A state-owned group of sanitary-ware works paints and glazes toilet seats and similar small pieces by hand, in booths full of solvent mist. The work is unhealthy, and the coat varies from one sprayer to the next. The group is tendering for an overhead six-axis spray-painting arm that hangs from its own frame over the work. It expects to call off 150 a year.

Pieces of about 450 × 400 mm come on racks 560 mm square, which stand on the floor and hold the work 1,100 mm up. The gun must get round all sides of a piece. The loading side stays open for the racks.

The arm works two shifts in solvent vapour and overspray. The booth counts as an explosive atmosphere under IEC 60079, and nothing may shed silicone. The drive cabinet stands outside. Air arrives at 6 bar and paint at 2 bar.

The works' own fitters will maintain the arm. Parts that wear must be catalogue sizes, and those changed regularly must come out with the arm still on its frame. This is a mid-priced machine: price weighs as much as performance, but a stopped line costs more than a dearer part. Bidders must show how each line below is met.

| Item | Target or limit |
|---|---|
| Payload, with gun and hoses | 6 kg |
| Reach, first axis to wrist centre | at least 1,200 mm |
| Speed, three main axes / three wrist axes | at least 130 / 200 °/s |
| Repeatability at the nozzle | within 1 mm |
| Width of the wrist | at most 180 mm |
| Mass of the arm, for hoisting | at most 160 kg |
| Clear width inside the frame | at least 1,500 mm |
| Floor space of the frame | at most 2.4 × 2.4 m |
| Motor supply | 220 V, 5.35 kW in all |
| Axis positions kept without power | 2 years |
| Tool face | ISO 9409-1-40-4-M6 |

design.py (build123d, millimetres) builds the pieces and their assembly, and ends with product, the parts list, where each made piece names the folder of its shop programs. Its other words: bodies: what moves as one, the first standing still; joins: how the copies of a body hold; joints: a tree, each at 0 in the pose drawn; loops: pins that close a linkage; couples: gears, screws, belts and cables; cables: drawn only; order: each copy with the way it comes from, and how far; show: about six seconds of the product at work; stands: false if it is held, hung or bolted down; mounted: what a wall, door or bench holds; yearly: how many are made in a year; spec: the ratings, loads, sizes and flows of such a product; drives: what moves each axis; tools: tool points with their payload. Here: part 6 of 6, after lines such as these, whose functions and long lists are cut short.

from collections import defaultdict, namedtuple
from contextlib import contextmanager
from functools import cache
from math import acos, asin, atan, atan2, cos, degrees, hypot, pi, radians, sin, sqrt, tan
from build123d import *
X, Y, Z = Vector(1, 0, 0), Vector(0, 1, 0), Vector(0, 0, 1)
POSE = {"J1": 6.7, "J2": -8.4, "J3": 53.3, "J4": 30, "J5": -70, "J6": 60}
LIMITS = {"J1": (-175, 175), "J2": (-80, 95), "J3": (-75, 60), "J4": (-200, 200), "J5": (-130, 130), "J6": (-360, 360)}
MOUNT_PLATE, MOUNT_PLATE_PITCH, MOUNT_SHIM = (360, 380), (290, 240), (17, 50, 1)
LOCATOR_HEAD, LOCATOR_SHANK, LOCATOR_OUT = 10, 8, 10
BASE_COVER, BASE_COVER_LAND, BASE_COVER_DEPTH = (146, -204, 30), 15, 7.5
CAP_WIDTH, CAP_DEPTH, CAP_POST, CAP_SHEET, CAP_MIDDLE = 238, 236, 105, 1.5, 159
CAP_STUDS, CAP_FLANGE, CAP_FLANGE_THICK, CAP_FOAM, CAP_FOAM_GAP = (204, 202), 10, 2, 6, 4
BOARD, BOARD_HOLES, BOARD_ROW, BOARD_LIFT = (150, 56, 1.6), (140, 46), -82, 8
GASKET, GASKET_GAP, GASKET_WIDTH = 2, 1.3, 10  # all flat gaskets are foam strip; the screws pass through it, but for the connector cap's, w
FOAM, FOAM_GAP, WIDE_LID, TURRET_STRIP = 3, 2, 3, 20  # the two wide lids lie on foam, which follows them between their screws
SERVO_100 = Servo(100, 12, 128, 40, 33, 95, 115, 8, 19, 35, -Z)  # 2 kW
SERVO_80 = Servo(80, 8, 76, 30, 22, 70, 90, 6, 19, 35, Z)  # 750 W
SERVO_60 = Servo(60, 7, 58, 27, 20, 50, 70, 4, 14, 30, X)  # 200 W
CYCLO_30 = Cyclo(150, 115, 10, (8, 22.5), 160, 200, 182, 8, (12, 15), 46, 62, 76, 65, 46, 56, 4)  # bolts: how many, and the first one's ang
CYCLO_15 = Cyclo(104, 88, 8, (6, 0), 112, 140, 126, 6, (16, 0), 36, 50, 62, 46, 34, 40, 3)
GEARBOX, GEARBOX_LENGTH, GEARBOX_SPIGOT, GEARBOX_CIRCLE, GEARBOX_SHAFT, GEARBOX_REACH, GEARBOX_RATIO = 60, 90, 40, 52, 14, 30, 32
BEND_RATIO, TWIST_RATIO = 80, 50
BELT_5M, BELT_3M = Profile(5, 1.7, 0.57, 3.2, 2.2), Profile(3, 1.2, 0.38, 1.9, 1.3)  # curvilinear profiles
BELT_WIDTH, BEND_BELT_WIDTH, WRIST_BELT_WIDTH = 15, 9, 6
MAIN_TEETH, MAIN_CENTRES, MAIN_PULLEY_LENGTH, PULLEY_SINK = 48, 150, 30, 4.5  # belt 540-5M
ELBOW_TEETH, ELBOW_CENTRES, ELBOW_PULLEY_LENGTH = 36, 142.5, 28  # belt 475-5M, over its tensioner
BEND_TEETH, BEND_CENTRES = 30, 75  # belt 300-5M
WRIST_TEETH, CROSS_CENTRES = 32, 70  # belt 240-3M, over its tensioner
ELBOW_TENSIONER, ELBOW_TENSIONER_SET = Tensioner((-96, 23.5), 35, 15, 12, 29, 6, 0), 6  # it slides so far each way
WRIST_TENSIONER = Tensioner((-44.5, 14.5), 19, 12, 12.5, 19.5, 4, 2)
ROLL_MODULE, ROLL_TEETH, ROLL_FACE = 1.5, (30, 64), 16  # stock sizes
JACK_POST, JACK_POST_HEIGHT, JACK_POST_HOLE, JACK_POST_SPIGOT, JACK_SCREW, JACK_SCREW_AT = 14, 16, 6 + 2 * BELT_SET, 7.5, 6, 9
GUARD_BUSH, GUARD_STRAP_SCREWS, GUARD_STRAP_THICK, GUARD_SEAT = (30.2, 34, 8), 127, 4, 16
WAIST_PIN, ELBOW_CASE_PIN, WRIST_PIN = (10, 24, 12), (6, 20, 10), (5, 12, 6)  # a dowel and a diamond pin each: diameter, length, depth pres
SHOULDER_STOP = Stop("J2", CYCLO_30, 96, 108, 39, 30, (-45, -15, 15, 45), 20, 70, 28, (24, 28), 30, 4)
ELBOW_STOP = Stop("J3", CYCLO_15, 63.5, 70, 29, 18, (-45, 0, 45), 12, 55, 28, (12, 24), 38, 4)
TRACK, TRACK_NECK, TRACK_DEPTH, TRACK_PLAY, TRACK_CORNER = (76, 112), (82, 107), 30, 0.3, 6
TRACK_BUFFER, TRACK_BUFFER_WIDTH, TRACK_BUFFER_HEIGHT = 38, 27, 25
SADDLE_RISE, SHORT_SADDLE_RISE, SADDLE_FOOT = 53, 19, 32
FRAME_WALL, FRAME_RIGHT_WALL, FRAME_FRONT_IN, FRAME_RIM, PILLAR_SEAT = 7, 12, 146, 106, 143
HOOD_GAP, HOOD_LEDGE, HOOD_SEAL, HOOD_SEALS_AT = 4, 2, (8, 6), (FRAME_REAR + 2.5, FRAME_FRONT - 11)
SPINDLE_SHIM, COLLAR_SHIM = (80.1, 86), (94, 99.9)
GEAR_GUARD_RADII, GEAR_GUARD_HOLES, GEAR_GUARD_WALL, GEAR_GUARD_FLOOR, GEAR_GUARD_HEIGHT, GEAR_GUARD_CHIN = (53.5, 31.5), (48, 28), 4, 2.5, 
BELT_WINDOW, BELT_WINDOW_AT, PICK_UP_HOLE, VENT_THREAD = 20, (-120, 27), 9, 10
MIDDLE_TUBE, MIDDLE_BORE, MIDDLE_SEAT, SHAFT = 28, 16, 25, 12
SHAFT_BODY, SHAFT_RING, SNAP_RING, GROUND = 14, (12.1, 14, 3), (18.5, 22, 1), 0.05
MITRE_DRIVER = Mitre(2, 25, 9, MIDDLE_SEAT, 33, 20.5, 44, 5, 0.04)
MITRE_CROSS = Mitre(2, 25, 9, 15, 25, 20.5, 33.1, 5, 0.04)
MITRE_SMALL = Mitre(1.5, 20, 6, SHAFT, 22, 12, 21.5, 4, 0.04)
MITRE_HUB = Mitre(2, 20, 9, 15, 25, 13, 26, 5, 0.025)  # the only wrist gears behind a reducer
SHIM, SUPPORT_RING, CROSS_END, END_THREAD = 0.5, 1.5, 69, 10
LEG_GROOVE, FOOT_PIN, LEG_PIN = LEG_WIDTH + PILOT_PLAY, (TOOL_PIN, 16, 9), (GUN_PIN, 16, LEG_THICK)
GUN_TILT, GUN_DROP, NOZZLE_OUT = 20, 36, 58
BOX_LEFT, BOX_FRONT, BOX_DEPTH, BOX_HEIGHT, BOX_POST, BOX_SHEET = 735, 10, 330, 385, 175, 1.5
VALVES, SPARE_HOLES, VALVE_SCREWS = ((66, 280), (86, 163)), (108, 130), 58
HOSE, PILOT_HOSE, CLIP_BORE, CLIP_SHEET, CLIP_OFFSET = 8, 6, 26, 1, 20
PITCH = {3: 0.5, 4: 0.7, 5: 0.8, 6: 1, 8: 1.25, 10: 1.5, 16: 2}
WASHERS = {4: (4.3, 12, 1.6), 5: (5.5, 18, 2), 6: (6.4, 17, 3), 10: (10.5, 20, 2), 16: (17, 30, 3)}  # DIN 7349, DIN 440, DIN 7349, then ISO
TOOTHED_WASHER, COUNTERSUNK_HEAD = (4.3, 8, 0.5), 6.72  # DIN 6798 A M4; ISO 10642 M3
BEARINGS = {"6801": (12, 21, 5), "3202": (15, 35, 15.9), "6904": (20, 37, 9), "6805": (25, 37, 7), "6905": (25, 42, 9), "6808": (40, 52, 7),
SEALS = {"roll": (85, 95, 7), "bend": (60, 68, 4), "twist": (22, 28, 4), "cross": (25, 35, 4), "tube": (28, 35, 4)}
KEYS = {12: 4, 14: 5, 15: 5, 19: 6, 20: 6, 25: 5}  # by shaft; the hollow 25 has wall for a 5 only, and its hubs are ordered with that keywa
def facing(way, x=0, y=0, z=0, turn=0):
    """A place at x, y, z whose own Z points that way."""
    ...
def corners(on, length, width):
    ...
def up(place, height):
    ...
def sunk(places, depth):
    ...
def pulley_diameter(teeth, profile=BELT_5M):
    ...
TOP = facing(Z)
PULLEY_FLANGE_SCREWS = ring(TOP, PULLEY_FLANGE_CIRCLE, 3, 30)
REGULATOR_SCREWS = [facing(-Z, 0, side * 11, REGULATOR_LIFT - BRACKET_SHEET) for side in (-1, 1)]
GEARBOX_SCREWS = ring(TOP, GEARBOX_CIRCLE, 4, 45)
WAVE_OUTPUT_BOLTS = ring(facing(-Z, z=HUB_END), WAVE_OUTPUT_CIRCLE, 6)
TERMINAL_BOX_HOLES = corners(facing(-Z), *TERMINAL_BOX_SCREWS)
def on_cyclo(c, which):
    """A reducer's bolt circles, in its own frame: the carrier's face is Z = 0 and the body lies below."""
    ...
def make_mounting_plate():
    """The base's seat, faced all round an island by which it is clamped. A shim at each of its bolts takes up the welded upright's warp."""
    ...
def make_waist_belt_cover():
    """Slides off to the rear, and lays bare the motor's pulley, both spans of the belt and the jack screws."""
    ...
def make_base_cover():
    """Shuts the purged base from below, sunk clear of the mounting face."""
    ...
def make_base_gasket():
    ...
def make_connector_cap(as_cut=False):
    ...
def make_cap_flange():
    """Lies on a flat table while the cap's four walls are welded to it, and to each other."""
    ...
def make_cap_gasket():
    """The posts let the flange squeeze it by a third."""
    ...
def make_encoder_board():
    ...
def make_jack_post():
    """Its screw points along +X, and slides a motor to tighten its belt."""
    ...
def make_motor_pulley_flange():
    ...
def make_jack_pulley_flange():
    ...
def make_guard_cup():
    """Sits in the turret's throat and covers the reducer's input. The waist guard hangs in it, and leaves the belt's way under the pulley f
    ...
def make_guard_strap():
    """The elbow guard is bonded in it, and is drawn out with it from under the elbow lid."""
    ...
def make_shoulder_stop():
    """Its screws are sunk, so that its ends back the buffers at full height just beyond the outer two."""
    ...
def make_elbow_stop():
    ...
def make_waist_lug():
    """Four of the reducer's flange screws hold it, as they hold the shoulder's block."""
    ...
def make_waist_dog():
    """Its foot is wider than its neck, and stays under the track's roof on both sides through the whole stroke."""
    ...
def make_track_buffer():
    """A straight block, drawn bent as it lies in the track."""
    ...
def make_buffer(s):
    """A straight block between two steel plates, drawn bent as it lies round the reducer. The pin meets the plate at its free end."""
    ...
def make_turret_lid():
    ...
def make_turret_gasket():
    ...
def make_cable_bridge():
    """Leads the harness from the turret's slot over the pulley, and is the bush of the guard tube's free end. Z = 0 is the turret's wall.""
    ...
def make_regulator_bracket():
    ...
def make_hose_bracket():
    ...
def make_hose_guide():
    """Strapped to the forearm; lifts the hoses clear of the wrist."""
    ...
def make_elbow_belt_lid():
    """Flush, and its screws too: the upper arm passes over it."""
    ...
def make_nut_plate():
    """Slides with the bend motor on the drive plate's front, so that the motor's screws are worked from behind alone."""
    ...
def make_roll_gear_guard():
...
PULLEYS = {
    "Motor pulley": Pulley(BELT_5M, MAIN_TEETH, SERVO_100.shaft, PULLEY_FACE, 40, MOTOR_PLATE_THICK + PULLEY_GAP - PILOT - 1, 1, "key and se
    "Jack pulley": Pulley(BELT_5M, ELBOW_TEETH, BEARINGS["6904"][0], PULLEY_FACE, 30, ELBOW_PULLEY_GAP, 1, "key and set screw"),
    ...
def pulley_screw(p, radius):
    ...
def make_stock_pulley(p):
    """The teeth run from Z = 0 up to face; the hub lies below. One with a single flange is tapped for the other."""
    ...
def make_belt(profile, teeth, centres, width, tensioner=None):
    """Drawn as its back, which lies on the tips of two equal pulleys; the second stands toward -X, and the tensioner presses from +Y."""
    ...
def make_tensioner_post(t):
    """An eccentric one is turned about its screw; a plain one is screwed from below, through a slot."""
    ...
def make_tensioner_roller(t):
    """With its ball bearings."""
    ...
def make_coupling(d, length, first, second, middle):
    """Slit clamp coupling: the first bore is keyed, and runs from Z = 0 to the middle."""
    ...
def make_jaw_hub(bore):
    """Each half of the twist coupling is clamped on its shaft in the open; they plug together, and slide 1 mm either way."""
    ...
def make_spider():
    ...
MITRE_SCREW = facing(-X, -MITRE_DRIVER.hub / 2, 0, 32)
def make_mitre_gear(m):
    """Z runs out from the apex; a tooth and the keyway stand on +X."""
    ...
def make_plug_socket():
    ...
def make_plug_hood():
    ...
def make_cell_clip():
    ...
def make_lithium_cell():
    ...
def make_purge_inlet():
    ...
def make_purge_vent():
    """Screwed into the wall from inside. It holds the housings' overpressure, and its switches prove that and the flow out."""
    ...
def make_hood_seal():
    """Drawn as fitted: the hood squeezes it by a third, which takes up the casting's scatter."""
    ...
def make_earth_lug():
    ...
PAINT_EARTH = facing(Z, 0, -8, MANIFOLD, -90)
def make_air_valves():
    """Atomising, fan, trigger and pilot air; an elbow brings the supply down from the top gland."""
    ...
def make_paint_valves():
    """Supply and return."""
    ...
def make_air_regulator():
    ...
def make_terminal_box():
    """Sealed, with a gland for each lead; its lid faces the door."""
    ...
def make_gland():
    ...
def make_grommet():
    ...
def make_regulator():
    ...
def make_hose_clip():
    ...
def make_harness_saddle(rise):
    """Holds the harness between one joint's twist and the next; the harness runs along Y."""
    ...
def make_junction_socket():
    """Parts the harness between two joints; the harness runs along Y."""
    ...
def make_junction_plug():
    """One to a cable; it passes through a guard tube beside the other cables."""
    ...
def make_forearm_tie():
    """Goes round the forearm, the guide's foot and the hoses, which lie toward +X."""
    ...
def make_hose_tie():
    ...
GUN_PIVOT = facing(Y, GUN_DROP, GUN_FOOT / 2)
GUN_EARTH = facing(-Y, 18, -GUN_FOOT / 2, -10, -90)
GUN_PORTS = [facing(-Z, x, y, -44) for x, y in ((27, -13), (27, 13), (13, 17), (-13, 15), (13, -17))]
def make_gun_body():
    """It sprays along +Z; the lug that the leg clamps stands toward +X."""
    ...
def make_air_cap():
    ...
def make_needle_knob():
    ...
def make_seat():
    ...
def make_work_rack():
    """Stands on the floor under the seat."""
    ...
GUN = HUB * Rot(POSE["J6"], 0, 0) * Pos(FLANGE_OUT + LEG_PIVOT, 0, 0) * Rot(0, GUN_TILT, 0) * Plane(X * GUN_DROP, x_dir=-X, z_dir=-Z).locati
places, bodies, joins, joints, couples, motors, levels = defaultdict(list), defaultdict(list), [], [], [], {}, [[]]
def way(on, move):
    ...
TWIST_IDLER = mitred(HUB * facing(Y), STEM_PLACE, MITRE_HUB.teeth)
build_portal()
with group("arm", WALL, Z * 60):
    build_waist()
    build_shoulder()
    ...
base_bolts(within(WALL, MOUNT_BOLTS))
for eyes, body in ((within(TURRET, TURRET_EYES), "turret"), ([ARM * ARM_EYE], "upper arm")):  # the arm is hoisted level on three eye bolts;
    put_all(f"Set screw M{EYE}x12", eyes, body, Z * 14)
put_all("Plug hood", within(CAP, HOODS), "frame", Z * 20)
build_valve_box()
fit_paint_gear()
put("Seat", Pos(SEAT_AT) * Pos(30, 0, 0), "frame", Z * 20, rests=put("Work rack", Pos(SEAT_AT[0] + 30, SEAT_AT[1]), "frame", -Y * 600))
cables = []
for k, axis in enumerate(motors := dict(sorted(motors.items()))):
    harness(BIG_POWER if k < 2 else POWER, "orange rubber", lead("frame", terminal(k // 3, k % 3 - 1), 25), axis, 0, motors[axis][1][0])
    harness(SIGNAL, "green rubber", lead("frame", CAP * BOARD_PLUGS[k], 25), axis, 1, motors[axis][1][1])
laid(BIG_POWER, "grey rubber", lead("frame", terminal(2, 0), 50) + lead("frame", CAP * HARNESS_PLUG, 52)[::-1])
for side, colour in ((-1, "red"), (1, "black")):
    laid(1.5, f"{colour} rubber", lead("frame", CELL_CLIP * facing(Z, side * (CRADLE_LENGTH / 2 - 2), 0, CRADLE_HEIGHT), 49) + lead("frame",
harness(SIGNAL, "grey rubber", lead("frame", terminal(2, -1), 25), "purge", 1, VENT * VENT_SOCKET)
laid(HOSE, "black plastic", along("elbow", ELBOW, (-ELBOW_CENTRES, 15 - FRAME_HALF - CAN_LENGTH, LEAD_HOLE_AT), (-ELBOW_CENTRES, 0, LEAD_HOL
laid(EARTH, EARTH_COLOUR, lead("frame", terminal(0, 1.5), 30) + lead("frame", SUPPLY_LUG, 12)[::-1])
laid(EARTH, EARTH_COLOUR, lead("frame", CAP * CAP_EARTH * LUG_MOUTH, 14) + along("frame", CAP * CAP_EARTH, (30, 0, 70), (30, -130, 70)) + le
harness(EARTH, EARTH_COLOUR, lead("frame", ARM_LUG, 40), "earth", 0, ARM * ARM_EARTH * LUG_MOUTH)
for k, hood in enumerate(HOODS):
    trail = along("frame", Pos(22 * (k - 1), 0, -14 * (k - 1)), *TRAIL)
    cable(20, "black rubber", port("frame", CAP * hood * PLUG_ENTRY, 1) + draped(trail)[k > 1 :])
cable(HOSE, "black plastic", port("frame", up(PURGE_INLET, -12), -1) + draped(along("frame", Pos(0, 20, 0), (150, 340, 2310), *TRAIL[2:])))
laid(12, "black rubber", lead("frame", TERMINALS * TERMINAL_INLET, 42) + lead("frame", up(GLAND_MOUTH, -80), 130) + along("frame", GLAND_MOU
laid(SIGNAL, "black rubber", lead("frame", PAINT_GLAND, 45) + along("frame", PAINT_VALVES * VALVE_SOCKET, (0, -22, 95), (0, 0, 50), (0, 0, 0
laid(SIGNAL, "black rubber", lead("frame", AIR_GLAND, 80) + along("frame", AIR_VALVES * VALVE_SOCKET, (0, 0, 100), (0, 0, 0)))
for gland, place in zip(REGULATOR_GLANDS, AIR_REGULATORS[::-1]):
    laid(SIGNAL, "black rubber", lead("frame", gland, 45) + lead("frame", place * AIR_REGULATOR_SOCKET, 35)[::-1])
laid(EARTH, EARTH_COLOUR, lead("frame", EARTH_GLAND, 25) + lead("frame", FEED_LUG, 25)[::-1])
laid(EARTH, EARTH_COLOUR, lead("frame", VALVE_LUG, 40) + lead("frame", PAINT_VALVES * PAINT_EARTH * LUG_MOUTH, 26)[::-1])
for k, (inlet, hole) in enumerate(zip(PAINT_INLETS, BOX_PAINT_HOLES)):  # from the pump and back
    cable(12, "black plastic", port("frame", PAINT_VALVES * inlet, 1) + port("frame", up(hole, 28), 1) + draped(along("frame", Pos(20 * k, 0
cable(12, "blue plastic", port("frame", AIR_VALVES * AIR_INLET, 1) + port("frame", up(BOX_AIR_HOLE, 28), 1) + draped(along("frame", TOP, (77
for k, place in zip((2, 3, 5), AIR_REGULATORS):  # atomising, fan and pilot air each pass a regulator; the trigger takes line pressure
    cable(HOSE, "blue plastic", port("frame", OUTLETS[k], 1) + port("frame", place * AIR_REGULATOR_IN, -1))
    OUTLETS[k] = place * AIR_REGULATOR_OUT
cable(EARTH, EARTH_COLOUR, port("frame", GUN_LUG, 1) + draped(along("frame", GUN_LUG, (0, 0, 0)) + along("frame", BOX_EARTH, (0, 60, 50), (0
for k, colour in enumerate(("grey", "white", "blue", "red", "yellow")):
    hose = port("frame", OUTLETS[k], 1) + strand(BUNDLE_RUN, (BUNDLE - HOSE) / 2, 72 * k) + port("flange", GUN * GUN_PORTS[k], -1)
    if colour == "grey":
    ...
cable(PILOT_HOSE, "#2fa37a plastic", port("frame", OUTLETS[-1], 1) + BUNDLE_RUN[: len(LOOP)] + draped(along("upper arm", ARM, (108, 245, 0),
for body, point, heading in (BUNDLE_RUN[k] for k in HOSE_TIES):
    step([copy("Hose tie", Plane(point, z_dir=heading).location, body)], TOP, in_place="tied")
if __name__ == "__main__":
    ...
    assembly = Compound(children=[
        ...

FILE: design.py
        *[place * make_turret_gasket() for place in places["Turret gasket"]],  # Turret gasket
        *[place * make_turret_lid() for place in places["Turret lid"]],  # Turret lid
        *[place * make_cap_gasket() for place in places["Cap gasket"]],  # Cap gasket
        *[place * make_connector_cap() for place in places["Connector cap"]],  # Connector cap
        *[place * make_encoder_board() for place in places["Encoder board"]],  # Encoder board
        *[place * make_valve_box() for place in places["Valve box"]],  # Valve box
        *[place * make_valve_box_door() for place in places["Valve box door"]],  # Valve box door
        *[place * make_gun_foot() for place in places["Gun foot"]],  # Gun foot
        *[place * make_gun_leg() for place in places["Gun leg"]],  # Gun leg
        *[place * make_regulator_bracket() for place in places["Regulator bracket"]],  # Regulator bracket
        *[place * make_hose_bracket() for place in places["Hose bracket"]],  # Hose bracket
        *[place * make_hose_guide() for place in places["Hose guide"]],  # Hose guide
        *[place * make_base_cover() for place in places["Base cover"]],  # Base cover
        *[place * make_base_gasket() for place in places["Base gasket"]],  # Base gasket
        *[place * make_waist_lug() for place in places["Waist lug"]],  # Waist lug
        *[place * make_waist_dog() for place in places["Waist dog"]],  # Waist dog
        *[place * make_shoulder_stop() for place in places["Shoulder stop"]],  # Shoulder stop
        *[place * make_elbow_stop() for place in places["Elbow stop"]],  # Elbow stop
        *[place * make_cable_bridge() for place in places["Cable bridge"]],  # Cable bridge
        *[place * make_roll_gear_guard() for place in places["Roll gear guard"]],  # Roll gear guard
        *[place * make_motor_spacer() for place in places["Motor spacer"]],  # Motor spacer
        *[place * make_twist_stub() for place in places["Twist stub"]],  # Twist stub
        *[place * make_mounting_plate() for place in places["Mounting plate"]],  # Mounting plate
        *[place * make_waist_belt_cover() for place in places["Waist belt cover"]],  # Waist belt cover
        *[place * make_cap_flange() for place in places["Cap flange"]],  # Cap flange
        *[place * make_jack_post() for place in places["Jack post"]],  # Jack post
        *[place * make_motor_pulley_flange() for place in places["Motor pulley flange"]],  # Motor pulley flange
        *[place * make_jack_pulley_flange() for place in places["Jack pulley flange"]],  # Jack pulley flange
        *[place * make_guard_cup() for place in places["Guard cup"]],  # Guard cup
        *[place * make_guard_strap() for place in places["Guard strap"]],  # Guard strap
        *[place * make_elbow_belt_lid() for place in places["Elbow belt lid"]],  # Elbow belt lid
        *[place * make_nut_plate() for place in places["Nut plate"]],  # Nut plate
        *[place * make_stator(SERVO_100) for place in places["Servo 100 stator"]],  # Servo 100 stator
        *[place * make_brake(SERVO_100) for place in places["Servo 100 brake"]],  # Servo 100 brake
        *[place * make_encoder(SERVO_100) for place in places["Servo 100 encoder"]],  # Servo 100 encoder
        *[place * make_rotor(SERVO_100) for place in places["Servo 100 rotor"]],  # Servo 100 rotor
        *[place * make_stock_pulley(PULLEYS["Motor pulley"]) for place in places["Motor pulley"]],  # Motor pulley
        *[place * make_stock_pulley(PULLEYS["Jack pulley"]) for place in places["Jack pulley"]],  # Jack pulley
        *[place * make_stock_pulley(PULLEYS["Bend motor pulley"]) for place in places["Bend motor pulley"]],  # Bend motor pulley
        *[place * make_stock_pulley(PULLEYS["Tube pulley"]) for place in places["Tube pulley"]],  # Tube pulley
        *[place * make_stock_pulley(PULLEYS["Bend pulley"]) for place in places["Bend pulley"]],  # Bend pulley
        *[place * make_stock_pulley(PULLEYS["Twist pulley"]) for place in places["Twist pulley"]],  # Twist pulley
        *[place * make_stock_pulley(PULLEYS["Reducer pulley"]) for place in places["Reducer pulley"]],  # Reducer pulley
        *[place * make_belt(BELT_5M, MAIN_TEETH, MAIN_CENTRES, BELT_WIDTH) for place in places["Main belt"]],  # Main belt
        *[place * make_belt(BELT_5M, ELBOW_TEETH, ELBOW_CENTRES, BELT_WIDTH, ELBOW_TENSIONER) for place in places["Elbow belt"]],  # Elbow belt
        *[place * make_belt(BELT_5M, BEND_TEETH, BEND_CENTRES, BEND_BELT_WIDTH) for place in places["Bend belt"]],  # Bend belt
        *[place * make_belt(BELT_3M, WRIST_TEETH, CROSS_CENTRES, WRIST_BELT_WIDTH, WRIST_TENSIONER) for place in places["Wrist belt"]],  # Wrist belt
        *[place * make_tensioner_post(ELBOW_TENSIONER) for place in places["Elbow tensioner post"]],  # Elbow tensioner post
        *[place * make_tensioner_roller(ELBOW_TENSIONER) for place in places["Elbow tensioner roller"]],  # Elbow tensioner roller
        *[place * make_tensioner_post(WRIST_TENSIONER) for place in places["Wrist tensioner post"]],  # Wrist tensioner post
        *[place * make_tensioner_roller(WRIST_TENSIONER) for place in places["Wrist tensioner roller"]],  # Wrist tensioner roller
        *[place * make_wave_case() for place in places["Strain wave 80 case"]],  # Strain wave 80 case
        *[place * make_wave_input() for place in places["Strain wave 80 input"]],  # Strain wave 80 input
        *[place * make_wave_output() for place in places["Strain wave 80 output"]],  # Strain wave 80 output
        *[place * make_wave_case() for place in places["Strain wave 50 case"]],  # Strain wave 50 case
        *[place * make_wave_input() for place in places["Strain wave 50 input"]],  # Strain wave 50 input
        *[place * make_wave_output() for place in places["Strain wave 50 output"]],  # Strain wave 50 output
        *[place * make_mitre_gear(MITRE_HUB) for place in places["Hub mitre gear"]],  # Hub mitre gear
        *[place * make_outer_ring("6808") for place in places["Bearing 6808 outer"]],  # Bearing 6808 outer
        *[place * make_inner_ring("6808") for place in places["Bearing 6808 inner"]],  # Bearing 6808 inner
        *[place * make_short_key(*SMALL_KEY) for place in places["Short key"]],  # Short key
        *[place * make_short_key(*HUB_KEY) for place in places["Hub key"]],  # Hub key
        *[place * make_ring(SHAFT + 0.1, 18, SHIM) for place in places["Shim"]],  # Shim
        *[place * make_ring(MITRE_HUB.bore + 0.1, 21, SHIM) for place in places["Hub shim"]],  # Hub shim
        *[place * make_dowel(SHOULDER_STOP.pin, SHOULDER_STOP.pin_length) for place in places["Stop pin 20x70"]],  # Stop pin 20x70
        *[place * make_dowel(ELBOW_STOP.pin, ELBOW_STOP.pin_length) for place in places["Stop pin 12x55"]],  # Stop pin 12x55
        *[place * make_buffer(SHOULDER_STOP) for place in places["Shoulder buffer"]],  # Shoulder buffer
        *[place * make_buffer(ELBOW_STOP) for place in places["Elbow buffer"]],  # Elbow buffer

        *[place * make_track_buffer() for place in places["Track buffer"]],  # Track buffer
        *[place * make_harness_saddle(SADDLE_RISE) for place in places["Harness saddle"]],  # Harness saddle
        *[place * make_harness_saddle(SHORT_SADDLE_RISE) for place in places["Short saddle"]],  # Short saddle
        *[place * make_locating_pin(False) for place in places["Locating pin"]],  # Locating pin
        *[place * make_locating_pin(True) for place in places["Diamond pin"]],  # Diamond pin
        *[place * make_grease_nipple() for place in places["Grease nipple"]],  # Grease nipple
        *[place * make_air_regulator() for place in places["Air regulator"]],  # Air regulator
        *[place * make_cyclo_case(CYCLO_30) for place in places["Reducer 30 case"]],  # Reducer 30 case
        *[place * make_cyclo_carrier(CYCLO_30) for place in places["Reducer 30 carrier"]],  # Reducer 30 carrier
        *[place * make_cyclo_input(CYCLO_30) for place in places["Reducer 30 input"]],  # Reducer 30 input
        *[place * make_cyclo_bearing(CYCLO_30) for place in places["Reducer 30 bearing"]],  # Reducer 30 bearing
        *[place * make_cyclo_seal(CYCLO_30) for place in places["Reducer 30 seal"]],  # Reducer 30 seal
        *[place * make_outer_ring("6813") for place in places["Bearing 6813 outer"]],  # Bearing 6813 outer
        *[place * make_inner_ring("6813") for place in places["Bearing 6813 inner"]],  # Bearing 6813 inner
        *[place * make_outer_ring("6816") for place in places["Bearing 6816 outer"]],  # Bearing 6816 outer
        *[place * make_inner_ring("6816") for place in places["Bearing 6816 inner"]],  # Bearing 6816 inner
        *[place * make_lip_seal(*SEALS["roll"]) for place in places["Roll seal"]],  # Roll seal
        *[place * make_outer_ring("6905") for place in places["Bearing 6905 outer"]],  # Bearing 6905 outer
        *[place * make_inner_ring("6905") for place in places["Bearing 6905 inner"]],  # Bearing 6905 inner
        *[place * make_bush() for place in places["Bush"]],  # Bush
        *[place * make_mitre_gear(MITRE_DRIVER) for place in places["Bend driver gear"]],  # Bend driver gear
        *[place * make_mitre_gear(MITRE_SMALL) for place in places["Small mitre gear"]],  # Small mitre gear
        *[place * make_lip_seal(*SEALS["bend"]) for place in places["Bend seal"]],  # Bend seal
        *[place * make_outer_ring("3202") for place in places["Bearing 3202 outer"]],  # Bearing 3202 outer
        *[place * make_inner_ring("3202") for place in places["Bearing 3202 inner"]],  # Bearing 3202 inner
        *[place * make_mitre_gear(MITRE_CROSS) for place in places["Bend mitre gear"]],  # Bend mitre gear
        *[place * make_ring(15.1, 21, SUPPORT_RING) for place in places["Support ring"]],  # Support ring
        *[place * make_lip_seal(*SEALS["twist"]) for place in places["Twist seal"]],  # Twist seal
        *[place * make_outer_ring("6805") for place in places["Bearing 6805 outer"]],  # Bearing 6805 outer
        *[place * make_inner_ring("6805") for place in places["Bearing 6805 inner"]],  # Bearing 6805 inner
        *[place * make_gearbox_case() for place in places["Gearbox 32 case"]],  # Gearbox 32 case
        *[place * make_gearbox_output() for place in places["Gearbox 32 output"]],  # Gearbox 32 output
        *[place * make_gearbox_input() for place in places["Gearbox 32 input"]],  # Gearbox 32 input
        *[place * make_stator(SERVO_60) for place in places["Servo 60 stator"]],  # Servo 60 stator
        *[place * make_brake(SERVO_60) for place in places["Servo 60 brake"]],  # Servo 60 brake
        *[place * make_encoder(SERVO_60) for place in places["Servo 60 encoder"]],  # Servo 60 encoder
        *[place * make_rotor(SERVO_60) for place in places["Servo 60 rotor"]],  # Servo 60 rotor
        *[place * make_jaw_hub(SERVO_60.shaft) for place in places["Twist coupling"]],  # Twist coupling
        *[place * make_spider() for place in places["Coupling spider"]],  # Coupling spider
        *[place * make_jaw_hub(SHAFT) for place in places["Coupling hub"]],  # Coupling hub
        *[place * make_outer_ring("6801") for place in places["Bearing 6801 outer"]],  # Bearing 6801 outer
        *[place * make_inner_ring("6801") for place in places["Bearing 6801 inner"]],  # Bearing 6801 inner
        *[place * make_snap_ring() for place in places["Snap ring"]],  # Snap ring
        *[place * make_ring(*SHAFT_RING) for place in places["Shaft ring"]],  # Shaft ring
        *[place * make_ring(*SPINDLE_SHIM, SHIM) for place in places["Spindle shim"]],  # Spindle shim
        *[place * make_ring(*COLLAR_SHIM, SHIM) for place in places["Collar shim"]],  # Collar shim
        *[place * make_lip_seal(*SEALS["cross"]) for place in places["Cross seal"]],  # Cross seal
        *[place * make_lip_seal(*SEALS["tube"]) for place in places["Tube seal"]],  # Tube seal
        *[place * make_ring(*GUARD_BUSH) for place in places["Guard bush"]],  # Guard bush
        *[place * make_input_key() for place in places["Input key"]],  # Input key
        *[place * make_ring(*MOUNT_SHIM) for place in places["Mounting shim"]],  # Mounting shim
        *[place * make_junction_socket() for place in places["Junction socket"]],  # Junction socket
        *[place * make_junction_plug() for place in places["Junction plug"]],  # Junction plug
        *[place * make_terminal_box() for place in places["Terminal box"]],  # Terminal box
        *[place * make_stator(SERVO_80) for place in places["Servo 80 stator"]],  # Servo 80 stator
        *[place * make_brake(SERVO_80) for place in places["Servo 80 brake"]],  # Servo 80 brake
        *[place * make_encoder(SERVO_80) for place in places["Servo 80 encoder"]],  # Servo 80 encoder
        *[place * make_rotor(SERVO_80) for place in places["Servo 80 rotor"]],  # Servo 80 rotor
        *[place * make_coupling(40, 40, SERVO_80.shaft, 20, 19.5) for place in places["Elbow coupling"]],  # Elbow coupling
        *[place * make_outer_ring("6904") for place in places["Bearing 6904 outer"]],  # Bearing 6904 outer
        *[place * make_inner_ring("6904") for place in places["Bearing 6904 inner"]],  # Bearing 6904 inner
        *[place * make_cyclo_case(CYCLO_15) for place in places["Reducer 15 case"]],  # Reducer 15 case
        *[place * make_cyclo_carrier(CYCLO_15) for place in places["Reducer 15 carrier"]],  # Reducer 15 carrier
        *[place * make_cyclo_input(CYCLO_15) for place in places["Reducer 15 input"]],  # Reducer 15 input
        *[place * make_cyclo_bearing(CYCLO_15) for place in places["Reducer 15 bearing"]],  # Reducer 15 bearing
        *[place * make_cyclo_seal(CYCLO_15) for place in places["Reducer 15 seal"]],  # Reducer 15 seal
        *[place * make_purge_vent() for place in places["Purge vent"]],  # Purge vent
        *[place * make_hood_seal() for place in places["Hood seal"]],  # Hood seal
        *[place * make_hex_post(CAP_POST, 6) for place in places["Cap post"]],  # Cap post
        *[place * make_earth_lug() for place in places["Earth lug"]],  # Earth lug
        *[place * make_ring(3, 4.2, BOARD_LIFT) for place in places["Stand-off"]],  # Stand-off
        *[place * make_plug_socket() for place in places["Plug socket"]],  # Plug socket
        *[place * make_cell_clip() for place in places["Cell clip"]],  # Cell clip
        *[place * make_lithium_cell() for place in places["Lithium cell"]],  # Lithium cell
        *[place * make_purge_inlet() for place in places["Purge inlet"]],  # Purge inlet
        *[place * make_hex_bolt(16, 40) for place in places["Base bolt"]],  # Base bolt
        *[place * make_plug_hood() for place in places["Plug hood"]],  # Plug hood
        *[place * make_air_valves() for place in places["Air valves"]],  # Air valves
        *[place * make_paint_valves() for place in places["Paint valves"]],  # Paint valves
        *[place * make_gland() for place in places["Gland"]],  # Gland
        *[place * make_grommet() for place in places["Grommet"]],  # Grommet
        *[place * make_hex_post(BOX_POST, 0) for place in places["Box post"]],  # Box post
        *[place * make_gun_body() for place in places["Gun body"]],  # Gun body
        *[place * make_air_cap() for place in places["Air cap"]],  # Air cap
        *[place * make_needle_knob() for place in places["Needle knob"]],  # Needle knob
        *[place * make_regulator() for place in places["Paint regulator"]],  # Paint regulator
        *[place * make_hose_clip() for place in places["Hose clip"]],  # Hose clip
        *[place * make_forearm_tie() for place in places["Forearm tie"]],  # Forearm tie
        *[place * make_work_rack() for place in places["Work rack"]],  # Work rack
        *[place * make_seat() for place in places["Seat"]],  # Seat
        *[place * make_hose_tie() for place in places["Hose tie"]],  # Hose tie
        *[place * make_button_screw(3, 6) for place in places["Button screw M3x6"]],  # Button screw M3x6
        *[place * make_button_screw(4, 6) for place in places["Button screw M4x6"]],  # Button screw M4x6
        *[place * make_button_screw(4, 8) for place in places["Button screw M4x8"]],  # Button screw M4x8
        *[place * make_button_screw(4, 10) for place in places["Button screw M4x10"]],  # Button screw M4x10
        *[place * make_button_screw(4, 12) for place in places["Button screw M4x12"]],  # Button screw M4x12
        *[place * make_button_screw(4, 30) for place in places["Button screw M4x30"]],  # Button screw M4x30
        *[place * make_button_screw(5, 8) for place in places["Button screw M5x8"]],  # Button screw M5x8
        *[place * make_button_screw(5, 10) for place in places["Button screw M5x10"]],  # Button screw M5x10
        *[place * make_button_screw(5, 20) for place in places["Button screw M5x20"]],  # Button screw M5x20
        *[place * make_cap_screw(3, 12) for place in places["Cap screw M3x12"]],  # Cap screw M3x12
        *[place * make_cap_screw(3, 30) for place in places["Cap screw M3x30"]],  # Cap screw M3x30
        *[place * make_cap_screw(3, 35) for place in places["Cap screw M3x35"]],  # Cap screw M3x35
        *[place * make_cap_screw(4, 12) for place in places["Cap screw M4x12"]],  # Cap screw M4x12
        *[place * make_cap_screw(4, 16) for place in places["Cap screw M4x16"]],  # Cap screw M4x16
        *[place * make_cap_screw(4, 20) for place in places["Cap screw M4x20"]],  # Cap screw M4x20
        *[place * make_cap_screw(4, 30) for place in places["Cap screw M4x30"]],  # Cap screw M4x30
        *[place * make_cap_screw(4, 40) for place in places["Cap screw M4x40"]],  # Cap screw M4x40
        *[place * make_cap_screw(4, 60) for place in places["Cap screw M4x60"]],  # Cap screw M4x60
        *[place * make_cap_screw(5, 12) for place in places["Cap screw M5x12"]],  # Cap screw M5x12
        *[place * make_cap_screw(5, 16) for place in places["Cap screw M5x16"]],  # Cap screw M5x16
        *[place * make_cap_screw(5, 20) for place in places["Cap screw M5x20"]],  # Cap screw M5x20
        *[place * make_cap_screw(5, 25) for place in places["Cap screw M5x25"]],  # Cap screw M5x25
        *[place * make_cap_screw(5, 30) for place in places["Cap screw M5x30"]],  # Cap screw M5x30
        *[place * make_cap_screw(5, 35) for place in places["Cap screw M5x35"]],  # Cap screw M5x35
        *[place * make_cap_screw(6, 16) for place in places["Cap screw M6x16"]],  # Cap screw M6x16
        *[place * make_cap_screw(6, 20) for place in places["Cap screw M6x20"]],  # Cap screw M6x20
        *[place * make_cap_screw(6, 25) for place in places["Cap screw M6x25"]],  # Cap screw M6x25
        *[place * make_cap_screw(6, 30) for place in places["Cap screw M6x30"]],  # Cap screw M6x30
        *[place * make_cap_screw(6, 45) for place in places["Cap screw M6x45"]],  # Cap screw M6x45
        *[place * make_cap_screw(8, 20) for place in places["Cap screw M8x20"]],  # Cap screw M8x20
        *[place * make_cap_screw(8, 25) for place in places["Cap screw M8x25"]],  # Cap screw M8x25
        *[place * make_cap_screw(8, 30) for place in places["Cap screw M8x30"]],  # Cap screw M8x30
        *[place * make_cap_screw(8, 50) for place in places["Cap screw M8x50"]],  # Cap screw M8x50
        *[place * make_cap_screw(8, 60) for place in places["Cap screw M8x60"]],  # Cap screw M8x60
        *[place * make_cap_screw(10, 25) for place in places["Cap screw M10x25"]],  # Cap screw M10x25
        *[place * make_cap_screw(10, 35) for place in places["Cap screw M10x35"]],  # Cap screw M10x35
        *[place * make_dowel(4, 16) for place in places["Dowel 4x16"]],  # Dowel 4x16
        *[place * make_dowel(5, 12) for place in places["Dowel 5x12"]],  # Dowel 5x12
        *[place * make_dowel(6, 20) for place in places["Dowel 6x20"]],  # Dowel 6x20
        *[place * make_dowel(10, 24) for place in places["Dowel 10x24"]],  # Dowel 10x24
        *[place * make_diamond_pin(*LEG_PIN) for place in places["Diamond pin 4x16"]],  # Diamond pin 4x16
        *[place * make_diamond_pin(*WRIST_PIN) for place in places["Diamond pin 5x12"]],  # Diamond pin 5x12
        *[place * make_diamond_pin(*FOOT_PIN) for place in places["Diamond pin 6x16"]],  # Diamond pin 6x16
        *[place * make_diamond_pin(*ELBOW_CASE_PIN) for place in places["Diamond pin 6x20"]],  # Diamond pin 6x20
        *[place * make_diamond_pin(*WAIST_PIN) for place in places["Diamond pin 10x24"]],  # Diamond pin 10x24
        *[place * make_key(4, 10) for place in places["Key 4x10"]],  # Key 4x10
        *[place * make_key(4, 14) for place in places["Key 4x14"]],  # Key 4x14
        *[place * make_key(5, 12) for place in places["Key 5x12"]],  # Key 5x12
        *[place * make_key(5, 14) for place in places["Key 5x14"]],  # Key 5x14
        *[place * make_key(6, 16) for place in places["Key 6x16"]],  # Key 6x16
        *[place * make_nut(4) for place in places["Nut M4"]],  # Nut M4
        *[place * make_nut(5) for place in places["Nut M5"]],  # Nut M5
        *[place * make_nut(14) for place in places["Nut M14"]],  # Nut M14
        *[place * make_nut(20) for place in places["Nut M20"]],  # Nut M20
        *[place * make_set_screw(4, 4) for place in places["Set screw M4x4"]],  # Set screw M4x4
        *[place * make_set_screw(4, 6) for place in places["Set screw M4x6"]],  # Set screw M4x6
        *[place * make_set_screw(5, 5) for place in places["Set screw M5x5"]],  # Set screw M5x5
        *[place * make_set_screw(6, 6) for place in places["Set screw M6x6"]],  # Set screw M6x6
        *[place * make_set_screw(6, 25) for place in places["Set screw M6x25"]],  # Set screw M6x25
        *[place * make_set_screw(8, 6) for place in places["Set screw M8x6"]],  # Set screw M8x6
        *[place * make_set_screw(10, 12) for place in places["Set screw M10x12"]],  # Set screw M10x12
        *[place * make_hex_bolt(JACK_SCREW, 60) for place in places["Jack bolt"]],  # Jack bolt
        *[place * make_countersunk_screw(10) for place in places["Countersunk screw M3x10"]],  # Countersunk screw M3x10
        *[place * make_ring(*TOOTHED_WASHER) for place in places["Toothed washer"]],  # Toothed washer
        *[place * make_ring(*WASHERS[4]) for place in places["Washer M4"]],  # Washer M4
        *[place * make_ring(*WASHERS[5]) for place in places["Washer M5"]],  # Washer M5
        *[place * make_ring(*WASHERS[6]) for place in places["Washer M6"]],  # Washer M6
        *[place * make_ring(*WASHERS[10]) for place in places["Washer M10"]],  # Washer M10
        *[place * make_ring(*WASHERS[16]) for place in places["Washer M16"]],  # Washer M16
    ])


# ======== The product ========

RED, YELLOW, BLACK, PALE = "#d92a1e paint", "#e6c51e paint", "#17171a paint", "#d9ddd8 paint"
S235, SHEET, C45, STAINLESS = "mild steel S235", "steel DC01", "steel C45", "stainless steel 304"
CASTING = "aluminium A356"
ALUMINIUM, SOFT_ALUMINIUM = "aluminium 6061-T6", "aluminium 5052-H32"
MADE = [
    (S235, YELLOW, "Post, Rail, Beam, Foot, Bracket pad, Bracket upright, Bracket gusset, Mounting plate"),
    (CASTING, RED, "Base, Turret, Shoulder belt cover, Upper arm, Elbow frame"),
    (ALUMINIUM, RED, "Waist belt case, Waist belt cover, Elbow belt case, Collar cap"),
    (SOFT_ALUMINIUM, RED, "Waist hatch, Turret lid, Shoulder lid, Elbow hood, Base cover, Elbow belt lid"),
    (SOFT_ALUMINIUM, "aluminium", "Motor pulley flange, Jack pulley flange, Guard strap"),
    (S235, "blackened steel", "Nut plate"),
    ("aluminium 1050-H14", RED, "Motor can"),
    (SHEET, RED, "Connector cap, Cap flange, Elbow lid, Service plate"),
    (S235, RED, "Forearm spindle, Forearm tube"),
    (S235, BLACK, "Wrist plate"),
    (SHEET, PALE, "Valve box, Valve box door"),
    (ALUMINIUM, "black anodised", "Wrist block, Wrist cheek, Wrist cover"),
    (ALUMINIUM, "aluminium", "Waist guard, Shoulder guard, Elbow guard, Guard cup, Shoulder shaft, Bearing spacer, Spindle spacer, Drive plate, Motor spacer, Roll gear guard, Shoulder stop, Elbow stop, Wrist hub, Nose cap, Gun foot, Gun leg"),
    (C45, "blackened steel", "Motor plate, Jack shaft, Jack post, Pillar, Middle tube, Inner shaft, Bend shaft, Twist shaft, Shaft sleeve, Twist stub, Roll hub"),
    ("alloy steel 42CrMo4", "blackened steel", "Waist lug, Waist dog"),
    ("stainless steel 420", "stainless steel", "Tool flange"),
    (STAINLESS, "stainless steel", "Regulator bracket, Hose bracket, Hose guide"),
    ("acetal (POM)", "white plastic", "Cable bridge"),
    ("FR4", "green", "Encoder board"),
]
pieces = {name: {"folder": name.lower().replace(" ", "_"), "material": material, "finish": finish} for material, finish, names in MADE for name in names.split(", ")}


def threads(at, d, length, male=False, pitch=None):
    return [{"male": male, "d": d, "pitch": pitch or PITCH[d], "from": list(place.position), "to": list(up(place, -length).position)} for place in at]


def buy(name, sold_as, material, finish, grams=None, **more):
    pieces[name] = {"bought": sold_as, "material": material, "finish": finish, **({"grams": grams} if grams else {}), **more}


# Every screw in the arm but the earthing ones is set with medium thread locker, which also seals the holes that pass through a wall
for name in places:
    kind, _, size = name.rpartition(" ")
    if kind in ("Cap screw", "Button screw", "Countersunk screw", "Set screw", "Dowel"):
        pieces[name] = {"bought": {"Cap screw": "ISO4762", "Button screw": "ISO7380", "Countersunk screw": "ISO10642", "Set screw": "ISO4026", "Dowel": "ISO2338"}[kind] + f" {size}"}
    elif kind == "Nut" and name not in pieces:
        pieces[name] = {"bought": f"ISO4032 {size}" if len(size) == 2 else f"ISO4035 {size}x1.5"}
    elif kind == "Stop pin":
        buy(name, f"hardened dowel pin ISO 8734 {size}", "steel", "steel")
    elif kind == "Diamond pin":
        buy(name, f"hardened and ground straight locating pin {size}, shank m6, diamond head", "steel", "steel")
    elif kind == "Key":
        buy(name, f"parallel key DIN 6885 A {size}", "steel", "steel")
pieces |= {"Base bolt": {"bought": "ISO4017 M16x40"}, "Jack bolt": {"bought": "ISO4017 M6x60"}, "Washer M16": {"bought": "ISO7089 M16"}}
buy("Washer M4", "heavy washer DIN 7349 M4", "steel", "zinc steel")
buy("Washer M10", "hardened washer ISO 7089 M10, 300 HV", "steel", "blackened steel")
buy("Washer M5", "large washer DIN 440 M5", "steel", "zinc steel")
buy("Washer M6", "heavy washer DIN 7349 M6", "steel", "zinc steel")
buy("Toothed washer", "toothed lock washer DIN 6798 A M4", "steel", "zinc steel")
buy("Input key", "low parallel key DIN 6885-3 A 8x5x14", "steel", "steel")
buy("Short key", "parallel key DIN 6885 AB 4x9", "steel", "steel")
buy("Hub key", "parallel key DIN 6885 AB 5x12", "steel", "steel")
buy("Locating pin", f"hardened and ground locating pin, shank {LOCATOR_SHANK} n6, round head {LOCATOR_HEAD}", "steel", "steel")
buy("Diamond pin", f"hardened and ground locating pin, shank {LOCATOR_SHANK} n6, diamond head {LOCATOR_HEAD}", "steel", "steel")
for number in BEARINGS:
    for part in ("outer", "inner"):
        buy(f"Bearing {number} {part}", f"BEARING {number}" if number == "6805" else f"sealed ball bearing {number}-2RS", "steel", "steel")
for use, size in SEALS.items():
    buy(f"{use.title()} seal", "FKM shaft seal {}x{}x{}".format(*size), "rubber FKM", "black rubber")
for s, watts, grams in ((SERVO_100, 2000, (3700, 1600, 1150, 250)), (SERVO_80, 750, (1500, 650, 600, 150)), (SERVO_60, 200, (600, 250, 270, 80))):
    for part, mass, finish in zip(("stator", "rotor", "brake", "encoder"), grams, (BLACK, "steel", BLACK, "dark grey plastic")):
        buy(f"Servo {s.frame} {part}", f"AC servo motor 220 V {watts} W 3000 rpm rated, 5000 rpm at most, {s.frame} frame, with 24 V brake and 17-bit absolute encoder", "steel", finish, mass)
for c, size, ratio, rated, grams in ((CYCLO_30, 30, 119, (780, 1950), (5400, 7000, 1400, 380, 35)), (CYCLO_15, 15, 115, (268, 670), (2300, 2600, 600, 230, 20))):
    tapped_holes = {"case": threads(on_cyclo(c, "flange"), c.flange_bolt, c.flange_to - c.flange_from) * (c is CYCLO_15), "carrier": threads(on_cyclo(c, "carrier"), c.carrier_bolt, 21), "input": threads(on_cyclo(c, "shaft"), c.shaft_bolt, 12)}
    for part, mass in zip(("case", "carrier", "input", "bearing", "seal"), grams):
        buy(f"Reducer {size} {part}", f"hollow-shaft cycloidal reducer size {size}, {ratio}:1, {rated[0]} Nm rated, {rated[1]} Nm at start and stop, with main bearings and seal, greased for life", "steel", "black rubber" if part == "seal" else "steel", mass, threads=tapped_holes.get(part, []))
GEARBOX_SOLD_AS = f"planetary gearbox size 60, {GEARBOX_RATIO}:1, low backlash, with clamp hub and heavy output bearings"
buy("Gearbox 32 case", GEARBOX_SOLD_AS, "steel", "aluminium", 850, threads=threads(GEARBOX_SCREWS, 5, 14) + threads(GEARBOX_MOTOR_SCREWS, SERVO_60.bolt, 12))
buy("Gearbox 32 output", GEARBOX_SOLD_AS, "steel", "steel", 280, threads=threads([Pos(0, 0, GEARBOX_REACH)], 5, 12))
buy("Gearbox 32 input", GEARBOX_SOLD_AS, "steel", "steel", 90)
for ratio, rated in ((BEND_RATIO, (29, 56)), (TWIST_RATIO, (21, 44))):
    for part, mass in (("case", 400), ("output", 130), ("input", 80)):
        buy(f"Strain wave {ratio} {part}", f"strain wave reducer size 17, {ratio}:1, {rated[0]} Nm rated, {rated[1]} Nm at start and stop, with input shaft and cross-roller bearing", "steel", "steel", mass, threads=threads(WAVE_OUTPUT_BOLTS, 5, 9) * (part == "output"))
for name, p in PULLEYS.items():
    radius = pulley_diameter(p.teeth, p.profile) / 2
    keyway_width = f", keyway {KEYS[p.bore]}" if "key" in p.held else ""
    buy(name, f"timing pulley {p.profile.pitch}M, {p.teeth} teeth, bored to order: bore {p.bore}{keyway_width}", "aluminium", "aluminium", threads=threads([pulley_screw(p, radius)], 4, radius - p.bore / 2) * ("set screw" in p.held) + threads(sunk(PULLEY_FLANGE_SCREWS, -p.face), 4, 11) * (p.flanges == 1))
for name, teeth, length, c in (("Main pulley", MAIN_TEETH, MAIN_PULLEY_LENGTH, CYCLO_30), ("Elbow pulley", ELBOW_TEETH, ELBOW_PULLEY_LENGTH, CYCLO_15)):
    buy(name, f"timing pulley 5M for 25 mm belts, {teeth} teeth, without flanges, turned to order: length {length}, bore {c.bore}, recess {c.shaft}, four screw holes", "aluminium", "aluminium")
# All belts run at motor speed. The main and bend belts are tightened by sliding their motors, at the waist and the bend with jack screws, the others by their rollers
for name, size in (("Main belt", "540-5M-15"), ("Elbow belt", "475-5M-15"), ("Bend belt", "300-5M-9"), ("Wrist belt", "240-3M-6")):
    buy(name, f"high-torque timing belt {size}, carbon cord", "rubber CR", "black rubber")
for kind, t in (("Elbow", ELBOW_TENSIONER), ("Wrist", WRIST_TENSIONER)):
    for part in ("post", "roller"):
        buy(f"{kind} tensioner {part}", f"belt tension roller {t.roller} on ball bearings, {'eccentric' if t.throw else 'tapped'} post", "steel", "steel", threads=threads([facing(-Z)], t.bolt, 14) * (part == "post" and not t.throw))
for name, m in (("Bend driver gear", MITRE_DRIVER), ("Bend mitre gear", MITRE_CROSS), ("Small mitre gear", MITRE_SMALL), ("Hub mitre gear", MITRE_HUB)):
    teeth = "straight" if m is MITRE_HUB else "zerol"  # the fast pairs run at up to 8 m/s on curved teeth, which are drawn straight
    buy(name, f"hardened and ground {teeth} mitre gear module {m.module}, {m.teeth} teeth, bored to order: bore {m.bore}, keyway {m.key}", "steel", "blackened steel", threads=threads([MITRE_SCREW], 4, 4) * (m is MITRE_DRIVER))
for name, teeth, size in (("Roll pinion", ROLL_TEETH[0], f"bore {GEARBOX_SHAFT}, keyway 5, hub 26"), ("Roll wheel", ROLL_TEETH[1], f"bore {SPINDLE_BORE}, six screw holes, no hub")):
    buy(name, f"spur gear module {ROLL_MODULE}, {teeth} teeth, induction-hardened, turned to order: {size}", "steel", "steel")
buy("Elbow coupling", "clamp coupling 19/20", "aluminium", "aluminium")
for name, material, finish in (("Twist coupling", "aluminium", "aluminium"), ("Coupling hub", "aluminium", "aluminium"), ("Coupling spider", "polyurethane", "red plastic")):
    buy(name, "backlash-free jaw coupling size 14, 12.5 Nm, keyed clamp hubs 14/12", material, finish)
buy("Snap ring", "snap ring for bores SB 21", "spring steel", "blackened steel", flexible=True)
buy("Shaft ring", "spacer ring 12x14x3", "steel", "steel")
for name, size in (("Spindle shim", (*SPINDLE_SHIM, SHIM)), ("Collar shim", (*COLLAR_SHIM, SHIM)), ("Mounting shim", MOUNT_SHIM)):
    buy(name, "peelable shim ring {:.0f}x{:.0f}x{}".format(*size), "steel", "steel")
buy("Guard bush", "plain polymer bush 30x34x8", "acetal (POM)", "white plastic")
buy("Shim", "shim ring DIN 988 12x18x0.5", "steel", "steel")
buy("Hub shim", "shim ring DIN 988 15x21x0.5", "steel", "steel")
buy("Grease nipple", "grease nipple DIN 71412 A M6x1", "steel", "zinc steel", threads=threads([TOP], 6, GEAR_GUARD_WALL, True))
buy("Support ring", "support ring DIN 988 S 15x21x1.5", "steel", "steel")
buy("Bush", "sintered bronze flanged bush 12x16x15", "bronze", "bronze")
for name, s in (("Shoulder buffer", SHOULDER_STOP), ("Elbow buffer", ELBOW_STOP)):
    buy(name, f"polyurethane buffer block {s.buffer[0]}x{s.buffer[1]}x{s.radius * radians(s.buffer_arc):.0f}, 60 Shore D, bonded between steel plates, with stud M{s.stud}", "polyurethane", "black plastic", threads=threads([TOP], s.stud, 2 * s.stud, True))
buy("Track buffer", f"polyurethane buffer block {TRACK_BUFFER_WIDTH}x{TRACK_BUFFER_HEIGHT}x{sum(TRACK) / 2 * radians(TRACK_BUFFER):.0f}, 60 Shore D", "polyurethane", "black plastic")
buy("Hood seal", "closed-cell FKM foam strip {}x{}, solvent-proof".format(*HOOD_SEAL), "foam FKM", "black rubber")
for name, width, thick, length in (("Elbow gasket", GASKET_WIDTH, GASKET, 484), ("Service gasket", GASKET_WIDTH, GASKET, 480), ("Turret gasket", TURRET_STRIP, FOAM, 876), ("Base gasket", BASE_COVER_LAND, FOAM, 1105), ("Cap gasket", CAP_FLANGE, CAP_FOAM, 908)):
    buy(name, f"closed-cell FKM foam strip {width}x{thick}, solvent-proof, {length} mm of it", "foam", "black rubber")
for name, rise in (("Harness saddle", SADDLE_RISE), ("Short saddle", SHORT_SADDLE_RISE)):
    buy(name, f"bonded cable stand-off {rise} high, with clip {CLIP_BORE}", "nylon", "black plastic")
for part, material, finish, grams in (("socket", "zinc", "zinc", 130), ("plug", "nylon", "dark grey plastic", 6)):
    buy(f"Junction {part}", "modular connector: earthed frame for twelve keyed, latching modules of up to 8 poles, 250 V 16 A", material, finish, grams)
buy("Terminal box", "terminal box Ex e, IP66, 125x80x57, with 20 terminals, earth terminal and seven glands", "aluminium", "#9aa0a3 paint", 750, threads=threads(TERMINAL_BOX_HOLES, 4, 9))
buy("Earth lug", "crimp ring terminal M5", "copper", "tin")
buy("Cap post", f"hexagon spacer M5x{CAP_POST}, male and female", "steel", "zinc steel", threads=threads([Pos(0, 0, CAP_POST)], 5, 12) + threads([TOP], 5, 6, True))
buy("Box post", f"hexagon spacer M5x{BOX_POST}, female", "steel", "zinc steel", threads=threads([Pos(0, 0, BOX_POST), facing(-Z)], 5, 12))
pieces["Stand-off"] = {"bought": f"STANDOFF M3x{BOARD_LIFT}"}
for part, grams in (("socket", 260), ("hood", 290)):
    buy(f"Plug {part}", "keyed heavy-duty connector, housing size A32, 32 poles 250 V 16 A, IP65", "aluminium", "#9aa0a3 paint", grams)
buy("Cell clip", "D cell holder with contacts and two leads", "polypropylene", "black plastic")
buy("Lithium cell", "primary cell ER34615, lithium thionyl chloride, 3.6 V, 19 Ah", "steel", "violet plastic", 100)
buy("Purge inlet", "bulkhead air inlet M14x1.5", "brass", "brass", 35, threads=threads([TOP], 14, 12, True, 1.5))
buy("Purge vent", "purge outlet valve M10, opens at 5 kPa, with flow switch and low-pressure switch 24 V, intrinsically safe", "aluminium", "aluminium", 110, threads=threads([TOP], VENT_THREAD, FRAME_WALL + 0.5, True))
for name, sold_as, material, grams in (("Air valves", "four venting 3/2 solenoid valves", "aluminium", 620), ("Paint valves", "two 2/2 solenoid paint valves", "stainless steel", 1100)):
    buy(name, f"manifold with {sold_as} 24 V 3 W, encapsulated", material, material, grams, threads=threads(corners(facing(-Z), VALVE_SCREWS, VALVE_SCREWS), 4, 9) + threads([PAINT_EARTH], 5, 9) * (name == "Paint valves"))
buy("Air regulator", "electro-pneumatic pressure regulator 0 to 6 bar, 24 V 3 W, 4-20 mA, encapsulated", "aluminium", "aluminium", 350, threads=threads(AIR_REGULATOR_HOLES, 4, 9))
buy("Gland", "cable gland M20x1.5", "brass", "nickel", 45, threads=threads([TOP], 20, 13, True, 1.5))
buy("Grommet", "grommet 40", "rubber NBR", "black rubber")
buy("Paint regulator", "air-piloted paint pressure regulator, 7 bar", "stainless steel", "stainless steel", 480, threads=threads([Pos(screw.position.X, screw.position.Y) * facing(-Z) for screw in REGULATOR_SCREWS], 4, 9))
buy("Hose clip", f"P-clip {CLIP_BORE}", "stainless steel", "stainless steel")
buy("Forearm tie", "cable tie 4.8x430", "nylon", "white plastic", flexible=True)
buy("Hose tie", "cable tie 4.8x120", "nylon", "white plastic", flexible=True)
for name, grams in (("Gun body", 400), ("Air cap", 60), ("Needle knob", 40)):
    buy(name, "automatic air spray gun, 1.3 mm nozzle", "aluminium", "chrome", grams, threads=(threads([GUN_PIVOT], 8, 15) + threads([GUN_EARTH], 5, 9)) * (name == "Gun body"))
buy("Seat", "toilet seat", "MDF", "#c9b592 paint", 1300, prop=True)
buy("Work rack", "spraying rack", "steel", "#2b3238 paint", 18000, prop=True)

SPRAY_POINT = list(up(GUN, NOZZLE_OUT).position)
# Rated and peak N m, and degrees a second. J1 to J3 are rated at their motors' torque times the ratio, less 20 to 25% of losses,
# which is under their reducers' ratings; the wrist's ratings and all peaks are set in the drives, under what reducers, gears and keys bear
RATINGS = {"J1": (570, 1000, 148), "J2": (570, 1000, 148), "J3": (220, 500, 148), "J4": (30, 75, 222), "J5": (25, 45, 222), "J6": (12, 18, 360)}
# The wrist's shafts pass through J4, and the twist drive through J5 as well. With all three axes at full speed the J6 motor runs at
# (360 + 222) x 50 / 6 + 222 / 6 = 4887 rpm at worst, for the second that a J5 stroke lasts: inside its 5000 and its reducer's 7300 rpm
COUPLED = {"J5": "J4", "J6": "J5"}
SPRAY_PATH = [  # the six axes and the seconds: once round the seat from its nose, then clear of the work and back
    (-17, 22, -1, 10, -23, 19, 0.8),
    (-6, 10, -4, 1, -50, -20, 0.8),
    (12, 16, -7, 6, -58, -27, 0.8),
    (13, 35, -4, 23, -58, -8, 0.8),
    (-7, 39, -1, 13, -58, 9, 0.8),
    (-6, 10, -4, 1, -50, -20, 0.6),
    (15, -15, -35, -30, 75, 40, 1.4),
    (0, 0, 0, 0, 0, 0, 1),
]

product = {
    "name": "Overhead six-axis spray-painting arm",
    "yearly": 150,
    "pieces": pieces,
    "bodies": dict(bodies),
    "joins": joins,
    "joints": sorted(joints, key=lambda joint: (joint["name"] not in LIMITS, joint["name"])),
    "couples": couples,
    # The wrist is a differential. The twist stub turns in the hub by -J6, and is bolted to the twist reducer's output, which so turns in the
    # forearm by J5 - J6. The controller adds the terms: the J6 motor turns 50 times with J5 and with J6, and both wrist motors once with J4
    "loops": [{"between": ["twist output", "twist idler"], "at": list((TWIST_IDLER * WAVE_OUTPUT_BOLTS[0]).position), "axis": list(way(TWIST_IDLER, Z))}],
    "drives": [{"joint": axis, "by": motors[axis][0], "rated": rated, "peak": peak, "speed": speed, "brake": True, **({"with": COUPLED[axis]} if axis in COUPLED else {})} for axis, (rated, peak, speed) in RATINGS.items()],
    "tools": [{"on": "Tool flange-1", "at": SPRAY_POINT, "payload_kg": 6}],

    # Rails, from the floor cabinet, which is left out:
    #   motors, 220 V three-phase from six servo drives: J1 and J2 11.3 A (20 A peak), J3 4.2 A (12.6 A), J4 to J6 1.5 A (4.5 A) each
    #   brakes, 24 V 3 A in all, each from its drive's brake output; they close when it is off
    #   encoders, 5 V 0.9 A in all, fused on the encoder board; 3.6 V 0.6 mA from the lithium cell keeps their counts
    #   valves, 24 V 0.75 A from six outputs of the controller; air regulators, 24 V 0.4 A, set by three 4-20 mA outputs
    # Motor and brake of J1, J2, J3: first plug, two poles a phase on J1 and J2; an orange cable each, 1.5 mm2 (J3 0.75 mm2)
    # Motor and brake of J4, J5, J6: second plug; an orange cable each, 0.75 mm2
    # Encoder of each axis: a green cable to J1 to J6 of the board, then its J7, the grey harness and the third plug, to its drive's RS-485 input
    # Every cable of J3 to J6 has a plug at the junction in the turret and at the one in the upper arm; those of J2 unplug at the motor
    # Purge flow and pressure switches, in the outlet valve: thin grey lead through the joints, third plug, to two safety inputs behind a barrier.
    #   The air goes from the cap through base, turret, arm, elbow and motor can to that valve. The drives get power only after
    #   it has proved five volumes of flow, and lose it when the pressure there falls
    # Solenoid valves and air regulators: black 12 mm cable through the valve box's gland to the sealed terminal box, then a lead to each.
    #   All of these are encapsulated, so the valve box is left to air through its grommet.
    #   The air comes at 6 bar, which the trigger takes; atomising air, fan air and the paint regulator's pilot (2 bar) are set apart
    # Earth: first plug, green-yellow lead, lug and screw on the base; each motor's case through its orange cable.
    #   From studs of their own on the base, one lead goes to the stud in the cap, and one through J1, the turret's junction, whose frame
    #   earths the turret, and J2 to the stud in the upper arm. Each cover has a screw on a toothed washer and a masked seat.
    #   The valve cable's earth core goes to the stud in the valve box, and leads from there to the paint valves and the gun;
    #   door and portal are bonded by their screws, on seats that are masked from the paint
    # Stop buttons: on the cabinet and the pendant, two channels; they drop the drives' contactor and the brakes' 24 V
    "cables": cables,
    "order": levels[0],
    "show": [{"move": dict(zip(POSE, angles)), "seconds": seconds} for *angles, seconds in SPRAY_PATH],
    "stands": False,
    "mounted": [name for name in bodies["frame"] if name.startswith(("Foot", "Work rack"))],
    "spec": {
        "grams": 470000,  # an estimate: the arm 140 kg, the portal with its bracket and valve box 330 kg
        "volts": 220,
        "watts": 5350,  # the six motors together
        "flows": [{"of": "paint", "bar": 2, "in": list(up(GUN * GUN_PORTS[0], -2).position), "out": list(up(GUN, NOZZLE_OUT - 6).position), "bore": 1.3}],
    },
}
